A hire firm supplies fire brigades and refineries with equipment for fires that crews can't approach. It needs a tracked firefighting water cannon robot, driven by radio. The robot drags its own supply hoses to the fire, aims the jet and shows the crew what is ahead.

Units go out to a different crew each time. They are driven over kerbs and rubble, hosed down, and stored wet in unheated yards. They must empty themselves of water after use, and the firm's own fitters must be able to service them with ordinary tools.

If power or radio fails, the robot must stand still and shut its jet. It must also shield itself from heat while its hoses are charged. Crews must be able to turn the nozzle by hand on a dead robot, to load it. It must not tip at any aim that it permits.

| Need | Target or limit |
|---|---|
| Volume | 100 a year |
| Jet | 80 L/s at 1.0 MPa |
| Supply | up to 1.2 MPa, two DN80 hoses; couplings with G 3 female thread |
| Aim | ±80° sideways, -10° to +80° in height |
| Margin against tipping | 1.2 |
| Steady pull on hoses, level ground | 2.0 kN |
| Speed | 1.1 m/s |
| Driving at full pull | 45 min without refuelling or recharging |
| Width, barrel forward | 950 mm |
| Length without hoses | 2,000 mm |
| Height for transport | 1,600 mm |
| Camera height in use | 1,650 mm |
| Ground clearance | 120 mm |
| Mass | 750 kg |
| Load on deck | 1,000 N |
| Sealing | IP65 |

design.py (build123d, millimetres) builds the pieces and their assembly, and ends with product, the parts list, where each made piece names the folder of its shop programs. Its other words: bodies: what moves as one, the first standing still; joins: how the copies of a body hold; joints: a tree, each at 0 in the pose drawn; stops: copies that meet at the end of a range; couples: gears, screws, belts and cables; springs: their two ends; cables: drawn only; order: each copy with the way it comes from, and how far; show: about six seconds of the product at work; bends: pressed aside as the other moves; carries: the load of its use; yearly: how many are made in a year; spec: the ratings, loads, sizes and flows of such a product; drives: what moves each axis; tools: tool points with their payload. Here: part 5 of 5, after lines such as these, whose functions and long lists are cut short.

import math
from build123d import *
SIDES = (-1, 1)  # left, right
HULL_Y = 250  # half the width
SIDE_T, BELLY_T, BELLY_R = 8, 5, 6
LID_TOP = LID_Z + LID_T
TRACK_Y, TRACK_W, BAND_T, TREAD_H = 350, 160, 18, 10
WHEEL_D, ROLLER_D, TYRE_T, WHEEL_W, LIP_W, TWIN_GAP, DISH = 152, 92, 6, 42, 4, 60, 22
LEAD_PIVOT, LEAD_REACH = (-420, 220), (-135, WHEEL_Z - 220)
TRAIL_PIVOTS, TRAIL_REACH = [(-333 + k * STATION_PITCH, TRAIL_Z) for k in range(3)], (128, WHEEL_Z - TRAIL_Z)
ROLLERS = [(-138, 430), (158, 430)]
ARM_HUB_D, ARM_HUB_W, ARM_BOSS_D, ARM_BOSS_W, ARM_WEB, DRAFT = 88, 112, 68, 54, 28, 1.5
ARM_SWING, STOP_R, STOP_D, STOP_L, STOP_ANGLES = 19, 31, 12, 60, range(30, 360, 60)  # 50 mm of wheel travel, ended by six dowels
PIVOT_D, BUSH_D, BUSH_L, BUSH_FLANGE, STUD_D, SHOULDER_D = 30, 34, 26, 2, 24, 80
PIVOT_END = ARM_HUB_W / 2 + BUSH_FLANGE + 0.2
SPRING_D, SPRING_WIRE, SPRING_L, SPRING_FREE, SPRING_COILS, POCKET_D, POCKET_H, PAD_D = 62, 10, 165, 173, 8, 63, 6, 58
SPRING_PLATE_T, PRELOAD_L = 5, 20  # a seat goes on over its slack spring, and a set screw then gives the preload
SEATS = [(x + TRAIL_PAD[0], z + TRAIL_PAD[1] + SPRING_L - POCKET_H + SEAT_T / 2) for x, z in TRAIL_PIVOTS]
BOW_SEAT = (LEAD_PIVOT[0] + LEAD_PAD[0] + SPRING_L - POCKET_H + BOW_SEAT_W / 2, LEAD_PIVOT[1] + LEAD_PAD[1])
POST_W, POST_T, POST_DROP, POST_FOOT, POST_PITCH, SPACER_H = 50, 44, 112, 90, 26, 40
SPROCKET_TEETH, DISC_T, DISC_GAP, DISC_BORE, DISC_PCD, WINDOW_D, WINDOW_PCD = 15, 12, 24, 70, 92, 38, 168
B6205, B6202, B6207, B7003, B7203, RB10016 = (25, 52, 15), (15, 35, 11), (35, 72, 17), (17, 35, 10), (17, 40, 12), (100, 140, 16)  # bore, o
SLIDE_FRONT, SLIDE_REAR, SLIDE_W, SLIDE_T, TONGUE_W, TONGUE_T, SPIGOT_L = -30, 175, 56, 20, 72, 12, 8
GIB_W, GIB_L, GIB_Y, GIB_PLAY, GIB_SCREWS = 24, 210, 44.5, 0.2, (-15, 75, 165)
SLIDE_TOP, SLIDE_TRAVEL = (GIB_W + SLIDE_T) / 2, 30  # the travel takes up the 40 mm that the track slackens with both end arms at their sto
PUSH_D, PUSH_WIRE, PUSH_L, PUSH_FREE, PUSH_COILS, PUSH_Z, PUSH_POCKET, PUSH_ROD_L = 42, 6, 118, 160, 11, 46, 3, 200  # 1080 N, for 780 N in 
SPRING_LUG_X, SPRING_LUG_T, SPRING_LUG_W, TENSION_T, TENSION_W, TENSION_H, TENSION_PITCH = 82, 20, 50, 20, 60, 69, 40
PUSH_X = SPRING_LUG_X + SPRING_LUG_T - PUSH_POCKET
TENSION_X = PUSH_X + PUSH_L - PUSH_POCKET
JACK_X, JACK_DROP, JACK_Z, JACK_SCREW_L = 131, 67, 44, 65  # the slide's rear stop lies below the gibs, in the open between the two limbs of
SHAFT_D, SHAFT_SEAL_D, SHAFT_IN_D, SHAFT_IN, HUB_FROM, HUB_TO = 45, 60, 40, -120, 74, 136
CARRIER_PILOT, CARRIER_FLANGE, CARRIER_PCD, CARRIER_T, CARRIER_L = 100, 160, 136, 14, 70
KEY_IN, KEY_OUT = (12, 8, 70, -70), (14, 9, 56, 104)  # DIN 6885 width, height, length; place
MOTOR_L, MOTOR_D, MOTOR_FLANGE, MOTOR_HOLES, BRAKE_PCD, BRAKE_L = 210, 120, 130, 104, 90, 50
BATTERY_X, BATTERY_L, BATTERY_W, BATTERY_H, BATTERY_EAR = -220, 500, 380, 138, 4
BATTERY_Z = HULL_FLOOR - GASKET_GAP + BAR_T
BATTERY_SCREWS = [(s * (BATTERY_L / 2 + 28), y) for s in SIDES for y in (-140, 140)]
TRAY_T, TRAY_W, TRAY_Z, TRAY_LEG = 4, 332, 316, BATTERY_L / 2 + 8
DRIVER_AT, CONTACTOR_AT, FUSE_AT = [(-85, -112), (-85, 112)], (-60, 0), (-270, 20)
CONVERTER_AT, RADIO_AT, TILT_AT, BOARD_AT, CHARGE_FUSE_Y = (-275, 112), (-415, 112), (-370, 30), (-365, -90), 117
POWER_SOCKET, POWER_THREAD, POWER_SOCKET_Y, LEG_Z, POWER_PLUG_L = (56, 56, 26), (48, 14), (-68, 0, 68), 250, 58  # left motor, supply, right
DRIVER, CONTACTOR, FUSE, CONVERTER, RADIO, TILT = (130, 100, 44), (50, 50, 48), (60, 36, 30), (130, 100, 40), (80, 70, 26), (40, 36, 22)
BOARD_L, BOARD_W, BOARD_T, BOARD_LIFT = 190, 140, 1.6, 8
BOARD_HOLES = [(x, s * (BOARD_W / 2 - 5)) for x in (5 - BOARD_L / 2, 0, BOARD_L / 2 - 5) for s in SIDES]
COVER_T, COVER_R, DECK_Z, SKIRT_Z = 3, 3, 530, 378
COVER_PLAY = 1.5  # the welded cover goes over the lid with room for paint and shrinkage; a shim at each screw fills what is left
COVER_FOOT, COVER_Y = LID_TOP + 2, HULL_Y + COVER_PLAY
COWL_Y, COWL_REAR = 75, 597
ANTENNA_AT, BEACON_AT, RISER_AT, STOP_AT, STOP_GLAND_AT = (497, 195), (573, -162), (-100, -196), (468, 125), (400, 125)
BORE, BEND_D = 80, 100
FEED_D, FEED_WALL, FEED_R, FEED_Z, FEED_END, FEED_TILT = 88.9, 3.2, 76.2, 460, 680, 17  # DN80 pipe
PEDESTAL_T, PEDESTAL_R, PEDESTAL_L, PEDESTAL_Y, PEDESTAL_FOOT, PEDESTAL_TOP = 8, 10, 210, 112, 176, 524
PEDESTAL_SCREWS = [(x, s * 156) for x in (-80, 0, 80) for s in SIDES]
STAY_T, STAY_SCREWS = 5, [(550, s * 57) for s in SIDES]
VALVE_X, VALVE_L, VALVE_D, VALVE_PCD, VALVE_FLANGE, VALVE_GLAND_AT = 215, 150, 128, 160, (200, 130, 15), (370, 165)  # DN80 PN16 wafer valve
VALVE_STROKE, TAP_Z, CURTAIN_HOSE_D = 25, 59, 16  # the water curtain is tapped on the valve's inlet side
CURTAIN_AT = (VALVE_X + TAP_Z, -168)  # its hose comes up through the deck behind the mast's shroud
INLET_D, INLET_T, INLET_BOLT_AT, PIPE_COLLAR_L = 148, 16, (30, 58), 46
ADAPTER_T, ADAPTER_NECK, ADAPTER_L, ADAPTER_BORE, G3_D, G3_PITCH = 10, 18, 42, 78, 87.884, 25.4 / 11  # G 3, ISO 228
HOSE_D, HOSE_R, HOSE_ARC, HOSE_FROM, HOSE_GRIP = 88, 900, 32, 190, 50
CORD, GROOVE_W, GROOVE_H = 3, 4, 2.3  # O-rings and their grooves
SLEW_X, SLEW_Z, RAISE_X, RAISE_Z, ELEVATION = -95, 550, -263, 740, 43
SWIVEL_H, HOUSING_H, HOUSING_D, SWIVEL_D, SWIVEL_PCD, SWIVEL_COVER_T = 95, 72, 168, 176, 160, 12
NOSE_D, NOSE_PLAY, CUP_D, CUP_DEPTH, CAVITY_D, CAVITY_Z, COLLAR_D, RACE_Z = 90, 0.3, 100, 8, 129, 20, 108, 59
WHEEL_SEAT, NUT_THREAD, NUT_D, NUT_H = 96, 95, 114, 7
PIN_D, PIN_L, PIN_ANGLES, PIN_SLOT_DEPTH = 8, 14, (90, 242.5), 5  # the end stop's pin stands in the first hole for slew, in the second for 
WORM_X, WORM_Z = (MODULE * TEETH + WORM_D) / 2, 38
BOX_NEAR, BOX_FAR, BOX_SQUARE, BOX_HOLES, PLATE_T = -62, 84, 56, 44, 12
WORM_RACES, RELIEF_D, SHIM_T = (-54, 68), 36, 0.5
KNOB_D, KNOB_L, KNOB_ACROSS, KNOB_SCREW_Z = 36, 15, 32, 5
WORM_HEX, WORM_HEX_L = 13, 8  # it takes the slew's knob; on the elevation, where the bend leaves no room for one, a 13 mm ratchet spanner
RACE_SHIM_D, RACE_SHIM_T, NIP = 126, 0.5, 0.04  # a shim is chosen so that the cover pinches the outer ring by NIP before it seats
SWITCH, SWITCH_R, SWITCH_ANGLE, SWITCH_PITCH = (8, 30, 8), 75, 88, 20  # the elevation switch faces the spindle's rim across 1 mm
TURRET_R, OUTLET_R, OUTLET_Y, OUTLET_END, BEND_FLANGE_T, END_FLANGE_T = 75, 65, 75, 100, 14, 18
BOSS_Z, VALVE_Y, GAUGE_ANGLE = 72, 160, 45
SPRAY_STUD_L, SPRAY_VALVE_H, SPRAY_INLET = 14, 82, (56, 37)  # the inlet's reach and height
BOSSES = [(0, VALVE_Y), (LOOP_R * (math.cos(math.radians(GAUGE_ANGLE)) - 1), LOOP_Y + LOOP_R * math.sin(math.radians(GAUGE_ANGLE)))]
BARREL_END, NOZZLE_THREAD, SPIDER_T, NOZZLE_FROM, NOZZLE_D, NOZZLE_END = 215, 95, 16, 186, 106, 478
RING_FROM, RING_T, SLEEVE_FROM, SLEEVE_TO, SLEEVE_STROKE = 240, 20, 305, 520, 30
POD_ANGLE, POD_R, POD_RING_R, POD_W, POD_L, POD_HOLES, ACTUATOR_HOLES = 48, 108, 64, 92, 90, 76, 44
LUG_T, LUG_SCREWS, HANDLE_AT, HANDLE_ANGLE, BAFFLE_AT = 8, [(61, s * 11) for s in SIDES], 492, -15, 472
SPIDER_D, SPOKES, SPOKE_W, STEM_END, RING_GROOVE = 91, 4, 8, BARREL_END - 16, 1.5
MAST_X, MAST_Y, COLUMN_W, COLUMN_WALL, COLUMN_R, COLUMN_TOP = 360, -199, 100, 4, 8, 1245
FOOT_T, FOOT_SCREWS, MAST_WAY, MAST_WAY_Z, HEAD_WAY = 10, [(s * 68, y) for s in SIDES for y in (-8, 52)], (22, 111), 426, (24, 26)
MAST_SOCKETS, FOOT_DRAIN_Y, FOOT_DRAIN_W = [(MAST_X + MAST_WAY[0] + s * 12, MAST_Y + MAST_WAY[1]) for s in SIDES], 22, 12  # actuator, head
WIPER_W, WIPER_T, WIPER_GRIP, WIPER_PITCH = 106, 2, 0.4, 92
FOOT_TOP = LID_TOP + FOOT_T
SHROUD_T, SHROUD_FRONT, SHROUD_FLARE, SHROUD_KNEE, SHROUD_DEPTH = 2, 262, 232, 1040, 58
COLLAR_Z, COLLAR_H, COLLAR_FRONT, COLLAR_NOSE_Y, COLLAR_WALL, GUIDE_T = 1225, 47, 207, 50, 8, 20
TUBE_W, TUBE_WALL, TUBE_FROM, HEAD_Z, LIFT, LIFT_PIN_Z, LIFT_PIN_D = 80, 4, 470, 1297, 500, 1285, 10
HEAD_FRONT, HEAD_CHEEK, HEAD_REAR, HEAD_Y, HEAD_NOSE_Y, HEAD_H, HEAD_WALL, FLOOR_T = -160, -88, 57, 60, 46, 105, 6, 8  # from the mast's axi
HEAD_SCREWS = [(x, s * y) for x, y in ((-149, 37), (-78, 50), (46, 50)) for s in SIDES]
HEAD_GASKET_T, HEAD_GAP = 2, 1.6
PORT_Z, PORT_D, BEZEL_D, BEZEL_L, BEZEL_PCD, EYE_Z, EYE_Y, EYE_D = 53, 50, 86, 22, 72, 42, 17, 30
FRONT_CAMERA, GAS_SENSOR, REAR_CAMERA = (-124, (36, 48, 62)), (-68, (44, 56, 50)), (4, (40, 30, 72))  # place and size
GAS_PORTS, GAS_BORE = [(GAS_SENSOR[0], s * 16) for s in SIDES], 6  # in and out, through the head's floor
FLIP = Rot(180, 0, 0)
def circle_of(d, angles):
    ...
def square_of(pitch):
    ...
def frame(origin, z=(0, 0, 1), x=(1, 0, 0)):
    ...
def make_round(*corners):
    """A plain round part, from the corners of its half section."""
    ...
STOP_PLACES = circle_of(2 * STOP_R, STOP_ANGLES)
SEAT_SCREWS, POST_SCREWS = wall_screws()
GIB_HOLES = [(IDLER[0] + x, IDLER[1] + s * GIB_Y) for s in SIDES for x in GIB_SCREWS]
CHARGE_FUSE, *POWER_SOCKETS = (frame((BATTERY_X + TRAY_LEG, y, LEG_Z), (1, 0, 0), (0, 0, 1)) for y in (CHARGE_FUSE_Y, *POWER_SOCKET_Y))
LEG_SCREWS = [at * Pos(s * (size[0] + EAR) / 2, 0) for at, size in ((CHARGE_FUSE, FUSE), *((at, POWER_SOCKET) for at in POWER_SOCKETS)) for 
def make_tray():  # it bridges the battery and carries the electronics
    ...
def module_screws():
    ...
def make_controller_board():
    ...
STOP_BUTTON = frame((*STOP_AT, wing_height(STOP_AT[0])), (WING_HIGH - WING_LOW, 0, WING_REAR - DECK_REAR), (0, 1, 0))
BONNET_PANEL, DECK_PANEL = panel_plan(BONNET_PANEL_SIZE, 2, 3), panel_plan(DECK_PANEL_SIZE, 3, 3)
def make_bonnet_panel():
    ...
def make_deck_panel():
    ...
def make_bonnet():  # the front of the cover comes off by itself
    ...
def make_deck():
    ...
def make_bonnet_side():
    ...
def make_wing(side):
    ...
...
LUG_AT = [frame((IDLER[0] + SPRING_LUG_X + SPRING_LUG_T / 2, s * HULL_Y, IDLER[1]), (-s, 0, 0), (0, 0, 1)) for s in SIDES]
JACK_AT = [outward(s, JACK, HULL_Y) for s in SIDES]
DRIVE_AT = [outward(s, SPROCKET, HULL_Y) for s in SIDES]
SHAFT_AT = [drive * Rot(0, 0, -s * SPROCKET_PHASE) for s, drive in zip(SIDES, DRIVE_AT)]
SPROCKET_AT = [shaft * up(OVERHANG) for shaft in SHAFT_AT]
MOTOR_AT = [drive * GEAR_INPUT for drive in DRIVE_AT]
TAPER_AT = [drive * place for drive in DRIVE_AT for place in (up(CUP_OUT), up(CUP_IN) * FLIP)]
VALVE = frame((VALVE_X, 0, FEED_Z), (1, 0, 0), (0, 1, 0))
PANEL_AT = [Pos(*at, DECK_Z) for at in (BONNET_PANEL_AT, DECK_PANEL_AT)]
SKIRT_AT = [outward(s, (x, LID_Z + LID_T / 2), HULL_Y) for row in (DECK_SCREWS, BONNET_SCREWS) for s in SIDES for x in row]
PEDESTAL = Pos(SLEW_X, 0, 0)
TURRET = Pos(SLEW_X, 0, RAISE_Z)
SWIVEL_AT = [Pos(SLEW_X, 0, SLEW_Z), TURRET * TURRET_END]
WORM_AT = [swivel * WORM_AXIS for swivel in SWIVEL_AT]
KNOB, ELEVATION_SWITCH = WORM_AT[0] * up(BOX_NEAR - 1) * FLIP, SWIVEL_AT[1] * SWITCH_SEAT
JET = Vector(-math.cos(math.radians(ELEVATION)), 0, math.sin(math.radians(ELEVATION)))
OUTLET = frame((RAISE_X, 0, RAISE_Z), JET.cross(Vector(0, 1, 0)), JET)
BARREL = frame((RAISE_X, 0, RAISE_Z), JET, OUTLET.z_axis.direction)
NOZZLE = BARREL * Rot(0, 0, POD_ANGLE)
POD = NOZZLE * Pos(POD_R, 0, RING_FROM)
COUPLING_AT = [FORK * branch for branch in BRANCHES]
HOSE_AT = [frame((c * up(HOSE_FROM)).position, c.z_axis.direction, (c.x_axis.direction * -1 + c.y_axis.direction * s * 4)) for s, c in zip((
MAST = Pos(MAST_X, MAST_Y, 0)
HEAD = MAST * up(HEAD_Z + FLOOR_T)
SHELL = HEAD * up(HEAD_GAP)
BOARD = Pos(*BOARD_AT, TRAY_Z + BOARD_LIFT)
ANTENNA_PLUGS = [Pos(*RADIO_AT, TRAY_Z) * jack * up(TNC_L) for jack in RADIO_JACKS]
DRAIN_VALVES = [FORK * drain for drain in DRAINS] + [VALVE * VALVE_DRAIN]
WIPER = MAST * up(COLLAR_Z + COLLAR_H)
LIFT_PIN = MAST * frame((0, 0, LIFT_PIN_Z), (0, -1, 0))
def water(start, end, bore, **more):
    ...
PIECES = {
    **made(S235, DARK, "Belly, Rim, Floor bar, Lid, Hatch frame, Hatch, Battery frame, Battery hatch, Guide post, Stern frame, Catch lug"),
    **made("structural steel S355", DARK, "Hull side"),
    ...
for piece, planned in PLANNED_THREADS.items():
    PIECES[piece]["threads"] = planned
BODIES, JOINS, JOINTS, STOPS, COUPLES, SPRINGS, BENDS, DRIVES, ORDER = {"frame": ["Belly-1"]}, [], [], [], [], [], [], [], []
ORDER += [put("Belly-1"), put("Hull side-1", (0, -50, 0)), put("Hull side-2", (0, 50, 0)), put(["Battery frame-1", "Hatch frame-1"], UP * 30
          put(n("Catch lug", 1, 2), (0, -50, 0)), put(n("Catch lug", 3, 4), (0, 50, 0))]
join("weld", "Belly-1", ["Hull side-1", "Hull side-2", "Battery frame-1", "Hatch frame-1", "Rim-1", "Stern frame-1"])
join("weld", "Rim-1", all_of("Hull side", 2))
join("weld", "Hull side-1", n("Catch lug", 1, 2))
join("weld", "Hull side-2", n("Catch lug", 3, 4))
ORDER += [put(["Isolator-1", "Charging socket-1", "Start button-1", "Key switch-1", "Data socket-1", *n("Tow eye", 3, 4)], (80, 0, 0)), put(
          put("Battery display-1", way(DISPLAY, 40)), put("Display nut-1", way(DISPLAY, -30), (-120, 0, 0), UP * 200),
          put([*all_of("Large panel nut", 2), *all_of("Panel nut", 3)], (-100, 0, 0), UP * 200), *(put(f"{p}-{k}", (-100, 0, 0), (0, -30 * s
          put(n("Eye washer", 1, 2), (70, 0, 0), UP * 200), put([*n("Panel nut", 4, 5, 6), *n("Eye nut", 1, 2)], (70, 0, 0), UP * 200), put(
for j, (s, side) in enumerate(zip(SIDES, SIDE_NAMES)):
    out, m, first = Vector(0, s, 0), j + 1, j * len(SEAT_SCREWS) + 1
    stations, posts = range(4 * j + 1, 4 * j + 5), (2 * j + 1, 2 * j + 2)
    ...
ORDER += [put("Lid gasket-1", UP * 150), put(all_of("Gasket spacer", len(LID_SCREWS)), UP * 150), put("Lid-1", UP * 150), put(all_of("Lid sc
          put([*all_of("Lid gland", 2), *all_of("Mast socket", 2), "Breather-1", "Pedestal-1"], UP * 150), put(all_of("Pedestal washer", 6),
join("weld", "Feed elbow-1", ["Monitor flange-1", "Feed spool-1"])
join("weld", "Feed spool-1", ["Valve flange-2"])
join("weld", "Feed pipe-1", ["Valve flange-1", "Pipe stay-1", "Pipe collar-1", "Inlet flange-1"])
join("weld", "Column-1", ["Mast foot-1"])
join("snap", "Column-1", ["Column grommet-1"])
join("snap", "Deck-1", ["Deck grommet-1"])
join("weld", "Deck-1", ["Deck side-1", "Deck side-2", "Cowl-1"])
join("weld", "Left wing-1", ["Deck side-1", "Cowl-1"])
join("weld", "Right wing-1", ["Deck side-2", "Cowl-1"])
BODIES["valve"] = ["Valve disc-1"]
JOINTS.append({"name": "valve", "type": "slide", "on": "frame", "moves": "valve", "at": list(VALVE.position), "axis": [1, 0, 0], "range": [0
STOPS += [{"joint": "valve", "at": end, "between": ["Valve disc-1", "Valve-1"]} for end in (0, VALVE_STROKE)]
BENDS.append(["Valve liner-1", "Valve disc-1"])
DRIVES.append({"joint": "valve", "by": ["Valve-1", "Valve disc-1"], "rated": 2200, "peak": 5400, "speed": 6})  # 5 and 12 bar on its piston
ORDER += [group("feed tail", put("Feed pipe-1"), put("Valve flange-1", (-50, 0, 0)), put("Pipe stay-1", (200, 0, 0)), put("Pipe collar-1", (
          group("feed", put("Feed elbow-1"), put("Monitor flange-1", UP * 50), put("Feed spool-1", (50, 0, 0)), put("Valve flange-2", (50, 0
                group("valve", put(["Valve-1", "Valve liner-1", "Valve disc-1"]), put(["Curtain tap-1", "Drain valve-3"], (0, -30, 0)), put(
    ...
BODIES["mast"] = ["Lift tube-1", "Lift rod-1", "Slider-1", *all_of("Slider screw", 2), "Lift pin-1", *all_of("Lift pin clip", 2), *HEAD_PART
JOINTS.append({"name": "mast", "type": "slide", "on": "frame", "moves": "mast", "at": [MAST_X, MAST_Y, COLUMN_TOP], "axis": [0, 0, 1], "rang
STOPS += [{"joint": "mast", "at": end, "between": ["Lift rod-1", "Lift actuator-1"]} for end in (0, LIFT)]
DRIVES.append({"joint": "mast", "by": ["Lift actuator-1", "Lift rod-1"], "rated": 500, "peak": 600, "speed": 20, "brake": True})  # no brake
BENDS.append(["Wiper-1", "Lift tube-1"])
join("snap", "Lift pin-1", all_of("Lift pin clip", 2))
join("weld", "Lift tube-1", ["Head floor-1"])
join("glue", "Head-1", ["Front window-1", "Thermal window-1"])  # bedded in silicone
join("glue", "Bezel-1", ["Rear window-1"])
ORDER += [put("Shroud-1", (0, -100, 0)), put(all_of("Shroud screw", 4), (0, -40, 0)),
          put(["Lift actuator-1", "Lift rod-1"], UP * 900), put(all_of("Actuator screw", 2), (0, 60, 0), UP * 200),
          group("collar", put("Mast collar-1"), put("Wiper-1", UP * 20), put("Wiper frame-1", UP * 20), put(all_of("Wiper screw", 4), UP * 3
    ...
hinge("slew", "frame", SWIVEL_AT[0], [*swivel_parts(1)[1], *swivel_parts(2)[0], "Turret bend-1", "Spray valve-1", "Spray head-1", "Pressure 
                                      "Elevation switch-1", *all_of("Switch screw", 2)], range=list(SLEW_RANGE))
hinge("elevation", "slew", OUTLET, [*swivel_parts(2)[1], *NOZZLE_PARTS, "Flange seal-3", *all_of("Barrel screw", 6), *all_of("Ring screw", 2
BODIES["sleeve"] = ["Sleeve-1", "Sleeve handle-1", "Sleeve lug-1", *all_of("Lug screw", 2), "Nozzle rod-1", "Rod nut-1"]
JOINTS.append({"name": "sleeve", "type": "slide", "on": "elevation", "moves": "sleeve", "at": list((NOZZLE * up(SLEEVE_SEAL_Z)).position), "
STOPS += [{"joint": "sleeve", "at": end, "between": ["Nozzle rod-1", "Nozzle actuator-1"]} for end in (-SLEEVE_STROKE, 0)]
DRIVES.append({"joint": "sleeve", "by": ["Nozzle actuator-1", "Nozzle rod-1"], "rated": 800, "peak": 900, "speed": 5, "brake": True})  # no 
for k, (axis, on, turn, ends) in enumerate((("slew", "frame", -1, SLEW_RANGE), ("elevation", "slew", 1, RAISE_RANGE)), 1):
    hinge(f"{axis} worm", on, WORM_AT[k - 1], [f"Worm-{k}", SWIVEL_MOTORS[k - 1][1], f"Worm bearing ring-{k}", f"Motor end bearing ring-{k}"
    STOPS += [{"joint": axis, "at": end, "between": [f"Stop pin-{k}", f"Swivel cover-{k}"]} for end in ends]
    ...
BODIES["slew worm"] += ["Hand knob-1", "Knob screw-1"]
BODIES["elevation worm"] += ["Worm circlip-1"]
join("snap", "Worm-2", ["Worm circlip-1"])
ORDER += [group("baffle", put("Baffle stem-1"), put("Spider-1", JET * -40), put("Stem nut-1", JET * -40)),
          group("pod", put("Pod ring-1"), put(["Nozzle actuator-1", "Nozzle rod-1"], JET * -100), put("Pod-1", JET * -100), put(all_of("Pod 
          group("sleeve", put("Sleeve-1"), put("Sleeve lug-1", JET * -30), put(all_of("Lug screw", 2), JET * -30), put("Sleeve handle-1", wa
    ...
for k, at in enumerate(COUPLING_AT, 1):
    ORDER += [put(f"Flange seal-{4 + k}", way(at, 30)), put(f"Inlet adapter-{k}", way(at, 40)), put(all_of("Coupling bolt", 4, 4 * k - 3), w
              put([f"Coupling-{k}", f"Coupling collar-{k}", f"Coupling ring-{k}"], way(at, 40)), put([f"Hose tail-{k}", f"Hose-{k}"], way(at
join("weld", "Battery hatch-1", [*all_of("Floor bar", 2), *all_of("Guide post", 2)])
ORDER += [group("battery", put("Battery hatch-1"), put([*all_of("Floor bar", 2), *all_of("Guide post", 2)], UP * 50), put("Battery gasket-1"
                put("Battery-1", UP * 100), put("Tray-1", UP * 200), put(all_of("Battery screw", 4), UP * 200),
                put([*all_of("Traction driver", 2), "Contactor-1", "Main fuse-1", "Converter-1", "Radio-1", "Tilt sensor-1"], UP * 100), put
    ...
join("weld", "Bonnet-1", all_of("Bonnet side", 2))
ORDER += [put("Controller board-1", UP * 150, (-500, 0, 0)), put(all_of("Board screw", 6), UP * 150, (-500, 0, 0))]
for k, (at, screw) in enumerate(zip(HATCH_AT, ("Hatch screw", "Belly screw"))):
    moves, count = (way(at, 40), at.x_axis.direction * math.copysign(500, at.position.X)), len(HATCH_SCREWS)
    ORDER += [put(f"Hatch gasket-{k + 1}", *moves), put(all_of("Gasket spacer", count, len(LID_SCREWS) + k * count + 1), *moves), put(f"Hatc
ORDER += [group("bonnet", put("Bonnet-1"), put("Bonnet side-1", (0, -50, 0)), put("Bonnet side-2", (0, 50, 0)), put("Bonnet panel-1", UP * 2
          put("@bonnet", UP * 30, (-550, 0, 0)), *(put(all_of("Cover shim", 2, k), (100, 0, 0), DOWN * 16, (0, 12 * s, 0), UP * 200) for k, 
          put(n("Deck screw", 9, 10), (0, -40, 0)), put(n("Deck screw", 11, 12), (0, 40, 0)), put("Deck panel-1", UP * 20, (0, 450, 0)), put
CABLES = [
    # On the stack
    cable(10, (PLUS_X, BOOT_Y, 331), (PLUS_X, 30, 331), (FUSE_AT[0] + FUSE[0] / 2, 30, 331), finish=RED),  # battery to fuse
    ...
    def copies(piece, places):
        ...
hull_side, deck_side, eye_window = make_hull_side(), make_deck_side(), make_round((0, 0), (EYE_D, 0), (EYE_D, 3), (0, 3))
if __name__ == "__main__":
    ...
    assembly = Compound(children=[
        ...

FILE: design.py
        *copies(make_nyloc(24), [p * FLIP * up(SIDE_T + 5) for p in AXLE_AT]),  # Axle nut
        *copies(make_dowel(STOP_D, STOP_L), spread(AXLE_AT, STOP_PLACES, -SIDE_T)),  # Stop dowel
        *copies(make_leading_arm(), [in_profile(s * TRACK_Y, LEAD_PIVOT) for s in SIDES]),  # Leading arm
        *copies(make_trailing_arm(), [in_profile(s * TRACK_Y, p) for s in SIDES for p in TRAIL_PIVOTS]),  # Trailing arm
        *copies(make_round((PIVOT_D, BUSH_FLANGE - BUSH_L), (BUSH_D, BUSH_FLANGE - BUSH_L, 0.8), (BUSH_D, 0), (42, 0), (42, BUSH_FLANGE), (PIVOT_D, BUSH_FLANGE, 0.8)), twin(ARM_AT, ARM_HUB_W / 2)),  # Arm bush
        *copies(make_o_ring(42, 2.5), twin(ARM_AT, (ARM_HUB_W / 2 + PIVOT_END) / 2)),  # Bush seal
        *copies(make_pivot_cap(), [p * up(PIVOT_END) for p in ARM_AT]),  # Pivot cap
        *copies(make_screw(10642, 10, 25), [p * up(PIVOT_END + 10) for p in ARM_AT]),  # Pivot screw
        *copies(make_outer_ring(B6205), twin(WHEEL_AT, ARM_BOSS_W / 2 - B6205[2])),  # Wheel bearing
        *copies(make_inner_ring(B6205), twin(WHEEL_AT, ARM_BOSS_W / 2 - B6205[2])),  # Wheel bearing ring
        *copies(make_spacer_tube(B6205, ARM_BOSS_W - 2 * B6205[2]), [p * up(B6205[2] - ARM_BOSS_W / 2) for p in WHEEL_AT]),  # Wheel spacer
        *copies(make_road_wheel(), twin(WHEEL_AT, TWIN_GAP / 2)),  # Road wheel
        *copies(make_tyre(WHEEL_D), twin(WHEEL_AT + IDLER_AT, TWIN_GAP / 2)),  # Tyre
        *copies(make_live_axle(B6205, 10), WHEEL_AT),  # Wheel axle
        *copies(make_hub_cap(84, 44, 10), [p * up(WEB_Y) for p in WHEEL_AT + IDLER_AT]),  # Hub cap
        *copies(make_screw(10642, 10, 45), [p * up(WEB_Y + CAP_H) for p in WHEEL_AT + IDLER_AT]),  # Hub screw
        *copies(make_spring(), SPRING_AT),  # Spring
        *copies(make_spring_plate(), [p * up(SPRING_L) for p in SPRING_AT]),  # Spring plate
        *copies(make_screw(4026, 12, PRELOAD_L), PRELOAD_AT),  # Preload screw
        *copies(make_spring_seat(), [upright(s, p) for s in SIDES for p in SEATS]),  # Spring seat
        *copies(make_bow_seat(), [outward(s, BOW_SEAT, HULL_Y) for s in SIDES]),  # Bow seat
        *copies(make_screw(4762, 10, 30), in_wall(SEAT_SCREWS)),  # Seat screw
        *copies(make_screw(4762, 10, 110), in_wall(POST_SCREWS)),  # Post screw
        *copies(make_post_spacer(), [upright(s, (x, z - POST_FOOT)) for s in SIDES for x, z in ROLLERS]),  # Post spacer
        *copies(make_roller_post(), [upright(s, r, TRACK_Y) for s in SIDES for r in ROLLERS]),  # Roller post
        *copies(make_outer_ring(B6202), twin(ROLLER_AT, POST_T / 2 - B6202[2])),  # Roller bearing
        *copies(make_inner_ring(B6202), twin(ROLLER_AT, POST_T / 2 - B6202[2])),  # Roller bearing ring
        *copies(make_spacer_tube(B6202, POST_T - 2 * B6202[2]), [p * up(B6202[2] - POST_T / 2) for p in ROLLER_AT]),  # Roller spacer
        *copies(make_roller(), twin(ROLLER_AT, TWIN_GAP / 2)),  # Roller
        *copies(make_tyre(ROLLER_D), twin(ROLLER_AT, TWIN_GAP / 2)),  # Roller tyre
        *copies(make_live_axle(B6202, 8), ROLLER_AT),  # Roller axle
        *copies(make_hub_cap(44, 26, 8), [p * up(WEB_Y) for p in ROLLER_AT]),  # Roller cap
        *copies(make_screw(10642, 8, 40), [p * up(WEB_Y + CAP_H) for p in ROLLER_AT]),  # Roller screw
        *copies(make_idler(), IDLER_AT),  # Idler
        *copies(make_outer_ring(B6207), [p * up(z) for p in IDLER_AT for z in IDLER_RACES]),  # Idler bearing
        *copies(make_inner_ring(B6207), [p * up(z) for p in IDLER_AT for z in IDLER_RACES]),  # Idler bearing ring
        *copies(make_spacer_tube(B6207, IDLER_RACES[1] - IDLER_RACES[0] - B6207[2]), [p * up(IDLER_RACES[0] + B6207[2]) for p in IDLER_AT]),  # Idler spacer
        *copies(make_idler_slide(), SLIDE_AT),  # Idler slide
        *copies(make_screw(10642, 12, 35), [p * up(SLIDE_TOP - SLIDE_T) * FLIP for p in SLIDE_AT]),  # Slide screw
        *copies(make_slide_gib(), [p * Pos(GIB_SCREWS[1], 0) * Rot(0, 0, turn) for p in SLIDE_AT for turn in (0, 180)]),  # Slide gib
        *copies(make_screw(4762, 8, 20), in_wall(GIB_HOLES)),  # Gib screw
        *copies(make_spring_lug(), LUG_AT),  # Spring lug
        *copies(make_idler_spring(), PUSH_AT),  # Idler spring
        *copies(make_stud(12, PUSH_ROD_L), [p * up(2 * PUSH_POCKET - SPRING_LUG_T + PUSH_ROD_L) for p in PUSH_AT]),  # Spring rod
        *copies(make_nyloc(12), [p * up(TENSION_X + TENSION_T + SLIDE_TRAVEL - PUSH_X) for p in PUSH_AT]),  # Spring nut
        *copies(make_tension_block(), SLIDE_AT),  # Tension block
        *copies(make_jack_block(), JACK_AT),  # Jack block
        *copies(make_screw(4017, 12, JACK_SCREW_L), [p * JACK_THREAD * up(JACK_X - SPRING_LUG_X - SPRING_LUG_T - 7.5) for p in JACK_AT]),  # Tension screw
        *copies(make_nut(12, 18, 10.8), [p * JACK_THREAD for p in JACK_AT]),  # Tension nut
        *copies(make_track(), [in_profile(s * TRACK_Y) for s in SIDES]),  # Track

        *copies(make_bearing_carrier(), DRIVE_AT),  # Bearing carrier
        *copies(make_screw(4762, 10, 40), spread(DRIVE_AT, circle_of(CARRIER_PCD, range(0, 360, 60)), CARRIER_T)),  # Carrier screw
        *copies(make_taper_cup(), TAPER_AT),  # Taper cup
        *copies(make_taper_cone(), TAPER_AT),  # Taper cone
        *copies(make_shaft_seal(), [p * up(CARRIER_L - 9) for p in DRIVE_AT]),  # Shaft seal
        *copies(make_sprocket_shaft(), SHAFT_AT),  # Sprocket shaft
        *copies(make_lock_nut(), [p * up(NUT_SEAT) * FLIP for p in SHAFT_AT]),  # Shaft nut
        *copies(make_key(KEY_IN), [p * key_place(KEY_IN, SHAFT_IN_D) for p in SHAFT_AT]),  # Gearbox key
        *copies(make_key(KEY_OUT), [p * key_place(KEY_OUT, SHAFT_D) for p in SHAFT_AT]),  # Hub key
        *copies(make_sprocket_hub(), SHAFT_AT),  # Sprocket hub
        *copies(make_sprocket_disc(), twin(SPROCKET_AT, DISC_GAP / 2)),  # Sprocket disc
        *copies(make_screw(7380, 8, 20), spread(twin(SPROCKET_AT, DISC_GAP / 2 + DISC_T), circle_of(DISC_PCD, range(0, 360, 60)))),  # Disc screw
        *copies(make_end_washer(), [p * up(HUB_TO) for p in SHAFT_AT]),  # End washer
        *copies(make_screw(4017, 12, 25), [p * up(HUB_TO + 6) for p in SHAFT_AT]),  # Shaft bolt
        *copies(make_gearbox_case(), DRIVE_AT),  # Gearbox
        *copies(make_gearbox_output(), SHAFT_AT),  # Gearbox output
        *copies(make_gearbox_input(), MOTOR_AT),  # Gearbox input
        *copies(make_motor_stator(), MOTOR_AT),  # Drive motor
        *copies(make_motor_rotor(), MOTOR_AT),  # Drive rotor
        *copies(make_screw(4762, 8, 25), spread(MOTOR_AT, square_of(MOTOR_HOLES), 12)),  # Motor screw
        *copies(make_brake_body(), [p * up(MOTOR_L) for p in MOTOR_AT]),  # Brake
        *copies(make_brake_disc(), [p * up(MOTOR_L) for p in MOTOR_AT]),  # Brake disc
        *copies(make_screw(4762, 5, 60), spread(MOTOR_AT, BRAKE_SCREWS, MOTOR_L + BRAKE_L)),  # Brake screw

        Pos(BATTERY_X, 0, BATTERY_Z) * make_battery(),  # Battery-1
        make_tray(),  # Tray-1
        *copies(make_screw(4762, 8, 20), spread([Pos(BATTERY_X, 0, BATTERY_Z + BATTERY_EAR + TRAY_T)], BATTERY_SCREWS)),  # Battery screw

        *copies(make_module(DRIVER, 6), spread([up(TRAY_Z)], DRIVER_AT)),  # Traction driver
        Pos(*CONTACTOR_AT, TRAY_Z) * make_module(CONTACTOR),  # Contactor-1
        Pos(*FUSE_AT, TRAY_Z) * make_module(FUSE),  # Main fuse-1
        Pos(*CONVERTER_AT, TRAY_Z) * make_module(CONVERTER, 6),  # Converter-1
        Pos(*RADIO_AT, TRAY_Z) * make_radio(),  # Radio-1
        *copies(make_antenna_plug(), ANTENNA_PLUGS),  # Antenna plug
        Pos(*TILT_AT, TRAY_Z) * make_module(TILT),  # Tilt sensor-1
        CHARGE_FUSE * make_module(FUSE),  # Charge fuse-1
        *copies(make_power_socket(), POWER_SOCKETS),  # Power socket
        *copies(make_power_plug(), [p * up(POWER_SOCKET[2] + 1) for p in POWER_SOCKETS]),  # Power plug
        *copies(make_screw(4762, 4, 8), [p * up(3) for p in spread([up(TRAY_Z)], module_screws()) + LEG_SCREWS]),  # Module screw
        *copies(make_round((0, -5), (3, -5), (3, 0), (5.5, 0), (5.5, BOARD_LIFT), (3, BOARD_LIFT), (3, 2), (0, 2)), spread([BOARD], BOARD_HOLES, -BOARD_LIFT)),  # Board standoff
        BOARD * make_controller_board(),  # Controller board-1
        *copies(make_screw(7380, 3, 6), spread([BOARD], BOARD_HOLES, BOARD_T)),  # Board screw

        PEDESTAL * make_pedestal(),  # Pedestal-1
        *copies(make_ring(10.5, 20, 2), spread([PEDESTAL], PEDESTAL_SCREWS, LID_TOP + PEDESTAL_T)),  # Pedestal washer
        *copies(make_screw(4762, 10, 20), spread([PEDESTAL], PEDESTAL_SCREWS, LID_TOP + PEDESTAL_T + 2)),  # Pedestal screw
        *copies(make_screw(4762, 10, 16), spread([up(LID_TOP + STAY_T)], STAY_SCREWS)),  # Stay screw
        PEDESTAL * up(PEDESTAL_TOP) * make_monitor_flange(),  # Monitor flange-1
        Pos(SLEW_X + FEED_R, 0, FEED_Z + FEED_R) * make_feed_elbow(),  # Feed elbow-1
        up(FEED_Z) * make_feed_spool(),  # Feed spool-1
        *copies(make_valve_flange(), twin([VALVE], VALVE_L / 2)),  # Valve flange
        VALVE * make_valve_body(),  # Valve-1
        VALVE * make_valve_liner(),  # Valve liner-1
        VALVE * make_valve_disc(),  # Valve disc-1
        *copies(make_o_ring(109), twin([VALVE], (VALVE_L - GROOVE_H) / 2)),  # Valve seal
        VALVE * VALVE_TAP * make_curtain_tap(),  # Curtain tap-1
        *copies(make_screw(4017, 16, 200), spread([VALVE * FLIP], VALVE_BOLTS, VALVE_L / 2 + VALVE_FLANGE[2])),  # Valve bolt
        *copies(make_nut(16, 24, 14.8), spread([VALVE], VALVE_BOLTS, VALVE_L / 2 + VALVE_FLANGE[2])),  # Valve nut
        up(FEED_Z) * make_feed_pipe(),  # Feed pipe-1
        make_pipe_stay(),  # Pipe stay-1
        frame((COWL_REAR, 0, FEED_Z), (1, 0, 0), (0, 1, 0)) * make_pipe_collar(),  # Pipe collar-1
        INLET * make_inlet_flange(),  # Inlet flange-1
        FORK * make_inlet_fork(),  # Inlet fork-1
        *copies(make_drain_valve(), DRAIN_VALVES),  # Drain valve
        *copies(make_screw(4762, 8, 30), spread([INLET], INLET_SCREWS, INLET_T + END_FLANGE_T - 3)),  # Fork screw
        *copies(make_inlet_adapter(), COUPLING_AT),  # Inlet adapter
        *copies(make_ring(ADAPTER_BORE, 87, 3), [p * up((ADAPTER_L + COUPLING_SEAT - 3) / 2) for p in COUPLING_AT]),  # Coupling gasket
        *copies(make_coupling_body(), COUPLING_AT),  # Coupling
        *copies(make_round((122, 60), (140, 60, 4), (140, 92, 4), (122, 92)), COUPLING_AT),  # Coupling collar
        *copies(make_round((122, 93), (132, 93, 1), (132, 101, 2), (122, 101)), COUPLING_AT),  # Coupling ring
        *copies(make_screw(4762, 6, 20), spread(COUPLING_AT, BRANCH_SCREWS, ADAPTER_T)),  # Coupling bolt
        *copies(make_round((BORE, 70), (96, 70), (96, 104), (104, 104), (104, 122), (98, 128), (98, HOSE_FROM, 2), (HOSE_D, HOSE_FROM), (HOSE_D, HOSE_FROM - HOSE_GRIP), (BORE, HOSE_FROM - HOSE_GRIP)), COUPLING_AT),  # Hose tail
        *copies(make_hose(), HOSE_AT),  # Hose

        make_bonnet(),  # Bonnet-1
        *copies(make_bonnet_side(), [in_profile(-COVER_Y), in_profile(COVER_Y + COVER_T)]),  # Bonnet side
        make_deck(),  # Deck-1
        Pos(*CURTAIN_AT, DECK_Z) * make_grommet(19, 25, COVER_T),  # Deck grommet-1
        *copies(deck_side, [in_profile(-COVER_Y), in_profile(COVER_Y + COVER_T)]),  # Deck side
        make_wing(-1),  # Left wing-1
        make_wing(1),  # Right wing-1
        make_cowl(),  # Cowl-1
        PANEL_AT[0] * make_bonnet_panel(),  # Bonnet panel-1
        PANEL_AT[1] * make_deck_panel(),  # Deck panel-1
        *copies(make_screw(7380, 5, 8), [p for at, plan in zip(PANEL_AT, (BONNET_PANEL, DECK_PANEL)) for p in spread([at], plan[3], COVER_T)]),  # Panel screw
        *copies(make_ring(5.3, 10, COVER_PLAY), SKIRT_AT),  # Cover shim
        *copies(make_screw(7380, 5, 12), [p * up(COVER_PLAY + COVER_T) for p in SKIRT_AT]),  # Deck screw
        STOP_BUTTON * make_fitting(22, 47, (29.5, 0), (29.5, 11, 1), (18, 11), (18, 20), (40, 20), (40, 32), (30, 38), (0, 39)),  # Stop button-1
        *copies(make_gland(), spread([up(LID_TOP)], (STOP_GLAND_AT, VALVE_GLAND_AT))),  # Lid gland
        *copies(make_mast_socket(), spread([up(LID_TOP)], MAST_SOCKETS)),  # Mast socket
        *copies(make_mast_plug(), spread([up(LID_TOP)], MAST_SOCKETS, M12_SOCKET_H)),  # Mast plug
        *copies(make_antenna(), [Pos(ANTENNA_AT[0], s * ANTENNA_AT[1], LID_TOP) for s in SIDES]),  # Antenna
        Pos(*BEACON_AT, LID_TOP) * make_fitting(16, 14, (42, 0), (42, 58, 2), (0, 58)),  # Beacon-1
        Pos(*BEACON_AT, LID_TOP + 58) * make_round((0, 0), (38, 0), (40, 14), (36, 25), (24, 32), (0, 34)),  # Beacon lens-1
        Pos(*RISER_AT, LID_TOP) * make_riser(),  # Cable riser-1

        *copies(make_swivel_housing(), SWIVEL_AT),  # Swivel housing
        *copies(make_swivel_cover(), SWIVEL_AT),  # Swivel cover
        *copies(make_spindle(), SWIVEL_AT),  # Spindle
        *copies(make_screw(4762, 5, 20), spread(SWIVEL_AT, COVER_SCREWS, COVER_TOP)),  # Cover screw
        *copies(make_dowel(PIN_D, PIN_L), [p * Pos(*hole, COVER_TOP - PIN_SLOT_DEPTH + 1 + PIN_L) * FLIP for p, hole in zip(SWIVEL_AT, PIN_HOLES)]),  # Stop pin
        *copies(make_outer_ring(RB10016), [p * up(RACE_Z) for p in SWIVEL_AT]),  # Swivel bearing
        *copies(make_inner_ring(RB10016), [p * up(RACE_Z) for p in SWIVEL_AT]),  # Swivel bearing ring
        *copies(make_ring(RACE_SHIM_D, RB10016[1] - 0.2, RACE_SHIM_T + NIP), [p * up(RACE_TOP) for p in SWIVEL_AT]),  # Bearing shim
        *copies(make_spindle_nut(), [p * up(WHEEL_FROM) * FLIP for p in SWIVEL_AT]),  # Spindle nut
        *copies(make_grease_nipple(), [p * NIPPLE for p in SWIVEL_AT]),  # Grease nipple
        *copies(make_key(WHEEL_KEY), [p * key_place(WHEEL_KEY, WHEEL_SEAT) for p in SWIVEL_AT]),  # Wheel key
        *copies(make_worm_wheel(), [p * up(WORM_Z) for p in SWIVEL_AT]),  # Worm wheel
        *copies(make_worm(), WORM_AT),  # Worm
        *copies(make_outer_ring(B7003), [p * up(WORM_RACES[0]) for p in WORM_AT]),  # Worm bearing
        *copies(make_inner_ring(B7003), [p * up(WORM_RACES[0]) for p in WORM_AT]),  # Worm bearing ring
        *copies(make_outer_ring(B7203), [p * up(WORM_RACES[1]) for p in WORM_AT]),  # Motor end bearing
        *copies(make_inner_ring(B7203), [p * up(WORM_RACES[1]) for p in WORM_AT]),  # Motor end bearing ring
        *copies(make_ring(30, B7203[1] - 0.1, SHIM_T), [p * up(WORM_RACES[1] + B7203[2]) for p in WORM_AT]),  # Worm shim
        *copies(make_motor_plate(), [p * up(BOX_FAR) for p in WORM_AT]),  # Motor plate
        WORM_AT[0] * up(BOX_FAR + PLATE_T) * make_gear_motor_case(),  # Gear motor-1
        WORM_AT[0] * up(BOX_FAR + PLATE_T) * make_gear_motor_shaft(),  # Gear motor shaft-1
        WORM_AT[1] * up(BOX_FAR + PLATE_T) * make_gear_motor_case(30),  # Elevation motor-1
        WORM_AT[1] * up(BOX_FAR + PLATE_T) * make_gear_motor_shaft(),  # Elevation motor shaft-1
        *copies(make_screw(4762, 4, 25), spread(WORM_AT, square_of(BOX_HOLES), BOX_FAR + PLATE_T + 6)),  # Gear motor screw
        WORM_AT[1] * up(CLIP_Z - 0.5) * make_circlip(),  # Worm circlip-1
        KNOB * make_hand_knob(),  # Hand knob-1
        KNOB * KNOB_SCREW * up((WORM_HEX - KNOB_ACROSS) / 2 + 8) * make_screw(4026, 5, 8),  # Knob screw-1
        ELEVATION_SWITCH * make_elevation_switch(),  # Elevation switch-1
        *copies(make_screw(4762, 3, 16), spread([ELEVATION_SWITCH], SWITCH_SCREWS, SWITCH[2])),  # Switch screw
        *copies(make_screw(4762, 8, 120), spread(SWIVEL_AT[:1], SWIVEL_STUDS, COVER_TOP)),  # Slew screw
        *copies(make_screw(4762, 8, 100), spread(SWIVEL_AT[1:], SWIVEL_STUDS, COVER_TOP)),  # Elevation screw
        *copies(make_screw(4762, 8, 20), spread(SWIVEL_AT, SPINDLE_SCREWS, SWIVEL_H + BEND_FLANGE_T - 3)),  # Spindle screw
        *copies(make_pressure_seal(), SWIVEL_AT),  # Pressure seal
        *copies(make_o_ring(85), [p * up(BACK_SEAL_Z) for p in SWIVEL_AT]),  # Back seal
        *copies(make_o_ring(103), [p * up(DUST_SEAL_Z) for p in SWIVEL_AT]),  # Dust seal
        *copies(make_o_ring(109), [p * up(GROOVE_H / 2) for p in SWIVEL_AT]),  # Housing seal
        *copies(make_o_ring(91), [p * up(SWIVEL_H - GROOVE_H / 2) for p in SWIVEL_AT] + [BARREL * up(OUTLET_END + GROOVE_H / 2), INLET * up(INLET_T - GROOVE_H / 2)] + [p * up(GROOVE_H / 2) for p in COUPLING_AT]),  # Flange seal
        TURRET * make_turret_bend(),  # Turret bend-1
        TURRET * Pos(*BOSSES[0], BOSS_Z) * make_spray_valve(),  # Spray valve-1
        TURRET * Pos(*BOSSES[0], BOSS_Z + SPRAY_VALVE_H) * make_round((0, 0), (54, 0, 4), (54, 78), (66, 78), (66, 98), (56, 98), (56, 150), (36, 162), (36, 180, 6), (0, 180)),  # Spray head-1
        TURRET * Pos(*BOSSES[1], BOSS_Z) * make_gauge(),  # Pressure gauge-1
        OUTLET * make_outlet_bend(),  # Outlet bend-1
        BARREL * make_barrel(),  # Barrel-1
        *copies(make_screw(4762, 6, 20), spread([BARREL], BARREL_SCREWS, OUTLET_END + BARREL_FLANGE_T)),  # Barrel screw
        BARREL * up(BARREL_SEAL_Z) * make_o_ring(93),  # Barrel seal-1
        NOZZLE * make_nozzle_body(),  # Nozzle body-1
        NOZZLE * up(BARREL_END) * make_spider(),  # Spider-1
        NOZZLE * make_baffle_stem(),  # Baffle stem-1
        NOZZLE * up(BARREL_END) * FLIP * make_nyloc(12),  # Stem nut-1
        NOZZLE * make_baffle(),  # Baffle-1
        NOZZLE * up(SLEEVE_SEAL_Z) * make_o_ring(101),  # Sleeve seal-1
        NOZZLE * make_sleeve(),  # Sleeve-1
        NOZZLE * HANDLE * make_sleeve_handle(),  # Sleeve handle-1
        NOZZLE * up(SLEEVE_FROM - LUG_T) * make_sleeve_lug(),  # Sleeve lug-1
        *copies(make_screw(4762, 5, 16), [p * FLIP for p in spread([NOZZLE], LUG_SCREWS, SLEEVE_FROM - LUG_T)]),  # Lug screw
        NOZZLE * up(RING_FROM) * make_pod_ring(),  # Pod ring-1
        *copies(make_screw(4026, 6, 12), [NOZZLE * up(RING_FROM) * p * up(NOZZLE_D / 2 - RING_GROOVE + 12 - POD_RING_R) for p in RING_SCREWS]),  # Ring screw
        POD * make_pod(),  # Pod-1
        POD * make_nozzle_actuator(),  # Nozzle actuator-1
        POD * make_nozzle_rod(),  # Nozzle rod-1
        NOZZLE * Pos(POD_R, 0, SLEEVE_FROM) * make_nyloc(8),  # Rod nut-1
        *copies(make_screw(4762, 4, 30), spread([POD], [(0, s * ACTUATOR_HOLES / 2) for s in SIDES] + square_of(POD_HOLES), RING_T)),  # Pod screw
        POD * up(-POD_L) * FLIP * make_gland(),  # Pod gland-1

        MAST * up(LID_TOP) * make_mast_foot(),  # Mast foot-1
        MAST * make_column(),  # Column-1
        MAST * COLUMN_WAY * make_grommet(24, 30, COLUMN_WALL),  # Column grommet-1
        *copies(make_screw(4762, 10, 20), spread([MAST], FOOT_SCREWS, FOOT_TOP)),  # Foot screw
        MAST * up(FOOT_TOP) * make_lift_actuator(),  # Lift actuator-1
        MAST * up(FOOT_TOP) * make_lift_rod(),  # Lift rod-1
        *copies(make_screw(4762, 6, 16), [MAST * p for p in LIFT_HOLES]),  # Actuator screw
        MAST * make_shroud(),  # Shroud-1
        *copies(make_screw(7380, 4, 6), [MAST * p * up(SHROUD_T) for p in SHROUD_HOLES]),  # Shroud screw
        MAST * make_mast_collar(),  # Mast collar-1
        *copies(make_screw(7380, 4, 12), [MAST * p * up(COLLAR_WALL) for p in COLLAR_HOLES]),  # Collar screw
        WIPER * make_wiper(),  # Wiper-1
        WIPER * up(WIPER_T) * make_wiper_frame(),  # Wiper frame-1
        *copies(make_screw(7380, 4, 10), spread([WIPER], square_of(WIPER_PITCH), 2 * WIPER_T)),  # Wiper screw
        MAST * up(COLUMN_TOP) * make_top_guide(),  # Top guide-1
        MAST * make_lift_tube(),  # Lift tube-1
        MAST * up(TUBE_FROM) * make_slider(),  # Slider-1
        *copies(make_screw(10642, 4, 8), [MAST * up(TUBE_FROM) * p for p in SLIDER_SEATS]),  # Slider screw
        LIFT_PIN * make_lift_pin(),  # Lift pin-1
        *copies(make_e_clip(), twin([LIFT_PIN], PIN_CLIP_Z - 0.5)),  # Lift pin clip
        MAST * up(HEAD_Z) * make_head_floor(),  # Head floor-1
        HEAD * up((HEAD_GAP - HEAD_GASKET_T) / 2) * make_head_gasket(),  # Head gasket-1
        HEAD * Pos(*HEAD_WAY) * make_gland(12),  # Head gland-1
        *copies(make_gas_filter(), [p * FLIP for p in spread([HEAD], GAS_PORTS, -FLOOR_T)]),  # Gas filter
        *copies(make_o_ring(14, 2), spread([HEAD], GAS_PORTS, 0.75)),  # Gas seal
        SHELL * make_head(),  # Head-1
        *copies(make_screw(4762, 5, 20), [p * FLIP for p in spread([HEAD], HEAD_SCREWS, -FLOOR_T)]),  # Head screw
        HEAD * Pos(FRONT_CAMERA[0], 0) * make_camera(FRONT_CAMERA[1], -1, (-EYE_Y, EYE_Y), EYE_Z + HEAD_GAP, 14, 10),  # Front camera-1
        HEAD * Pos(GAS_SENSOR[0], 0) * make_gas_detector(),  # Gas detector-1
        HEAD * Pos(REAR_CAMERA[0], 0) * make_camera(REAR_CAMERA[1], 1, (0,), PORT_Z + HEAD_GAP, 28, 24),  # Rear camera-1
        *copies(make_screw(4762, 4, 10), spread([HEAD], SENSOR_SCREWS, 3)),  # Sensor screw
        SHELL * PORT * make_bezel(),  # Bezel-1
        SHELL * PORT * up(BEZEL_RECESS[1] / 2) * make_o_ring(60, 2),  # Bezel seal-1
        SHELL * PORT * up(BEZEL_L - 8 - GLASS_T) * make_round((0, 0), (GLASS_D, 0), (GLASS_D, GLASS_T), (0, GLASS_T)),  # Rear window-1
        *copies(make_screw(10642, 4, 30), spread([SHELL * PORT], BEZEL_SCREWS, BEZEL_L)),  # Bezel screw
        SHELL * HEAD_EYES[0] * up(-3) * eye_window,  # Front window-1
        SHELL * HEAD_EYES[1] * up(-3) * eye_window,  # Thermal window-1
    ])

product = {
    "name": "Tracked firefighting water cannon robot",
    "yearly": 100,
    "pieces": PIECES,
    "bodies": BODIES,
    "joins": JOINS,
    "joints": JOINTS,
    "stops": STOPS,
    "couples": COUPLES,
    "springs": SPRINGS,
    "bends": BENDS,
    "drives": DRIVES,
    # Rails
    #   48 V, 100 Ah: battery, 160 A fuse, isolator, contactor, the two traction drivers (60 A each, 110 A peak), on cables of 10 and 8 mm
    #     the isolator's two cables and the charging lead share the middle power plug; each motor has one of the outer two
    #     the charging socket leads to the battery through a 25 A fuse and a blocking diode beside the terminal, so its pins are dead
    #   24 V, 20 A: the converter, fed from the isolator's side of the contactor, to the controller's "supply" socket; two 16 A relays in series there give the drive rail
    #     the rail is first charged through 100 ohms; before each start the controller reads the rail and the link between the relays, and a welded contact bars the start
    #     logic, radio, stop loop and each load on a socket have a fuse of their own, so a burnt lead costs only that load
    #   5 V: two regulators on the controller, one for its logic, one for the encoders and position sensors, with a fuse for each
    # Loads, each with its driver and the socket that its cable leaves
    #   track motors, 52 A each: their traction drivers, by three orange cores each; their Hall sensors and encoders by the 5 mm cables; the drivers are commanded over CAN, "bus"
    #   track brakes, 1 A each: two low-side switches on the drive rail, "brakes"; they close when that rail drops
    #   slew and elevation gear motors, 3 A, held to 4 A: two DRV8874 bridges (37 V), "slew" and "elevation", up the riser
    #     the elevation motor's brake, 0.2 A: a low-side switch on the drive rail, by two more cores of the "elevation" cable; it closes when that rail drops
    #     their encoders: SSI on two RS-422 transceivers, "slew encoder" and "elevation encoder", each by a screened twisted-pair cable of its own
    #   mast actuator, 1.7 A, and nozzle actuator, 0.6 A, each with its position sensor: two DRV8871 bridges (45 V), "mast" (by an M12 plug in the lid) and "nozzle"
    #   water valve, two solenoids of 0.17 A: low-side switches, "valve", fed straight from the stop button; that of the 10 bar pilot through the elevation switch, "switch", up the riser
    #   pressure transmitter: a 4 to 20 mA loop, "gauge", up the riser; tilt sensor and obstacle sensor: CAN, "tilt" and "sonar"; no CAN wire leaves the hull, and each of the five CAN sockets has a TVS array
    #   water curtain valve, lamps, beacon and the contactor's coil: low-side switches, "spray", "lamps", "beacon" and "contactor"
    #   cameras and gas detector: RS-485 and video by the spiral cable and the other M12 plug, "head"; radio: "radio", with a coaxial cable to each antenna
    #   start button, key switch, battery display and data socket: "panel"
    #   stop button: "stop"; one contact breaks the first drive relay and the drivers' enable, the other the second relay, the contactor and the water valve
    # There is no fan: the hull is sealed and sheds the heat
    "cables": CABLES,

    "order": ORDER,
    "tools": [{"on": "Sleeve-1", "at": list((NOZZLE * up(SLEEVE_TO)).position), "payload_kg": 3}, {"on": "Head-1", "at": list((SHELL * up(HEAD_H)).position), "payload_kg": 5}],
    "carries": [{"on": ["Deck-1"], "newtons": 1000}],
    "show": [{"move": {"left sprocket": 240, "right sprocket": 240, "mast": LIFT}, "seconds": 2}, {"move": {"slew": 50, "elevation": -25, "sleeve": -SLEEVE_STROKE, "valve": 18}, "seconds": 1.5},
             {"move": {"slew": -50, "elevation": 30, "sleeve": 0, "valve": 0}, "seconds": 2}, {"move": {"slew": 0, "elevation": 0, "mast": 0}, "seconds": 1.5}],
    "spec": {
        "grams": 620000,
        "volts": 48, "ip": 65,
        "flows": [water(COUPLING_AT[0] * up(60), BARREL * up(OUTLET_END + 40), 10, open={"valve": 0}, shut={"valve": VALVE_STROKE}),  # the ring round the valve's piston is 13 wide
                  water(COUPLING_AT[1] * up(60), VALVE * up(VALVE_L / 2 + 30), BORE - 4), water(BARREL * up(OUTLET_END + 40), NOZZLE * up(SLEEVE_TO - 10), 6),  # the nozzle's ring gap is 7 wide
                  water(COUPLING_AT[1] * up(60), VALVE * VALVE_TAP * up(TAP_L - 10), 6, open={"valve": VALVE_STROKE}),  # the curtain has water with the jet shut off
                  {"of": "air", **{end: list((HEAD * Pos(*port, -FLOOR_T - 8)).position) for end, port in zip(("in", "out"), GAS_PORTS)}, "bore": GAS_BORE - 2}],
        "loads": [{"on": "Nozzle body-1", "newtons": 3600, "way": list(-JET), "at": list((NOZZLE * up(NOZZLE_END)).position)},  # the recoil of 80 L/s at 1.0 MPa
                  *({"in": piece, "bar": 12} for piece in ("Inlet fork-1", "Feed pipe-1", "Feed spool-1", "Turret bend-1", "Outlet bend-1"))],
    },
}
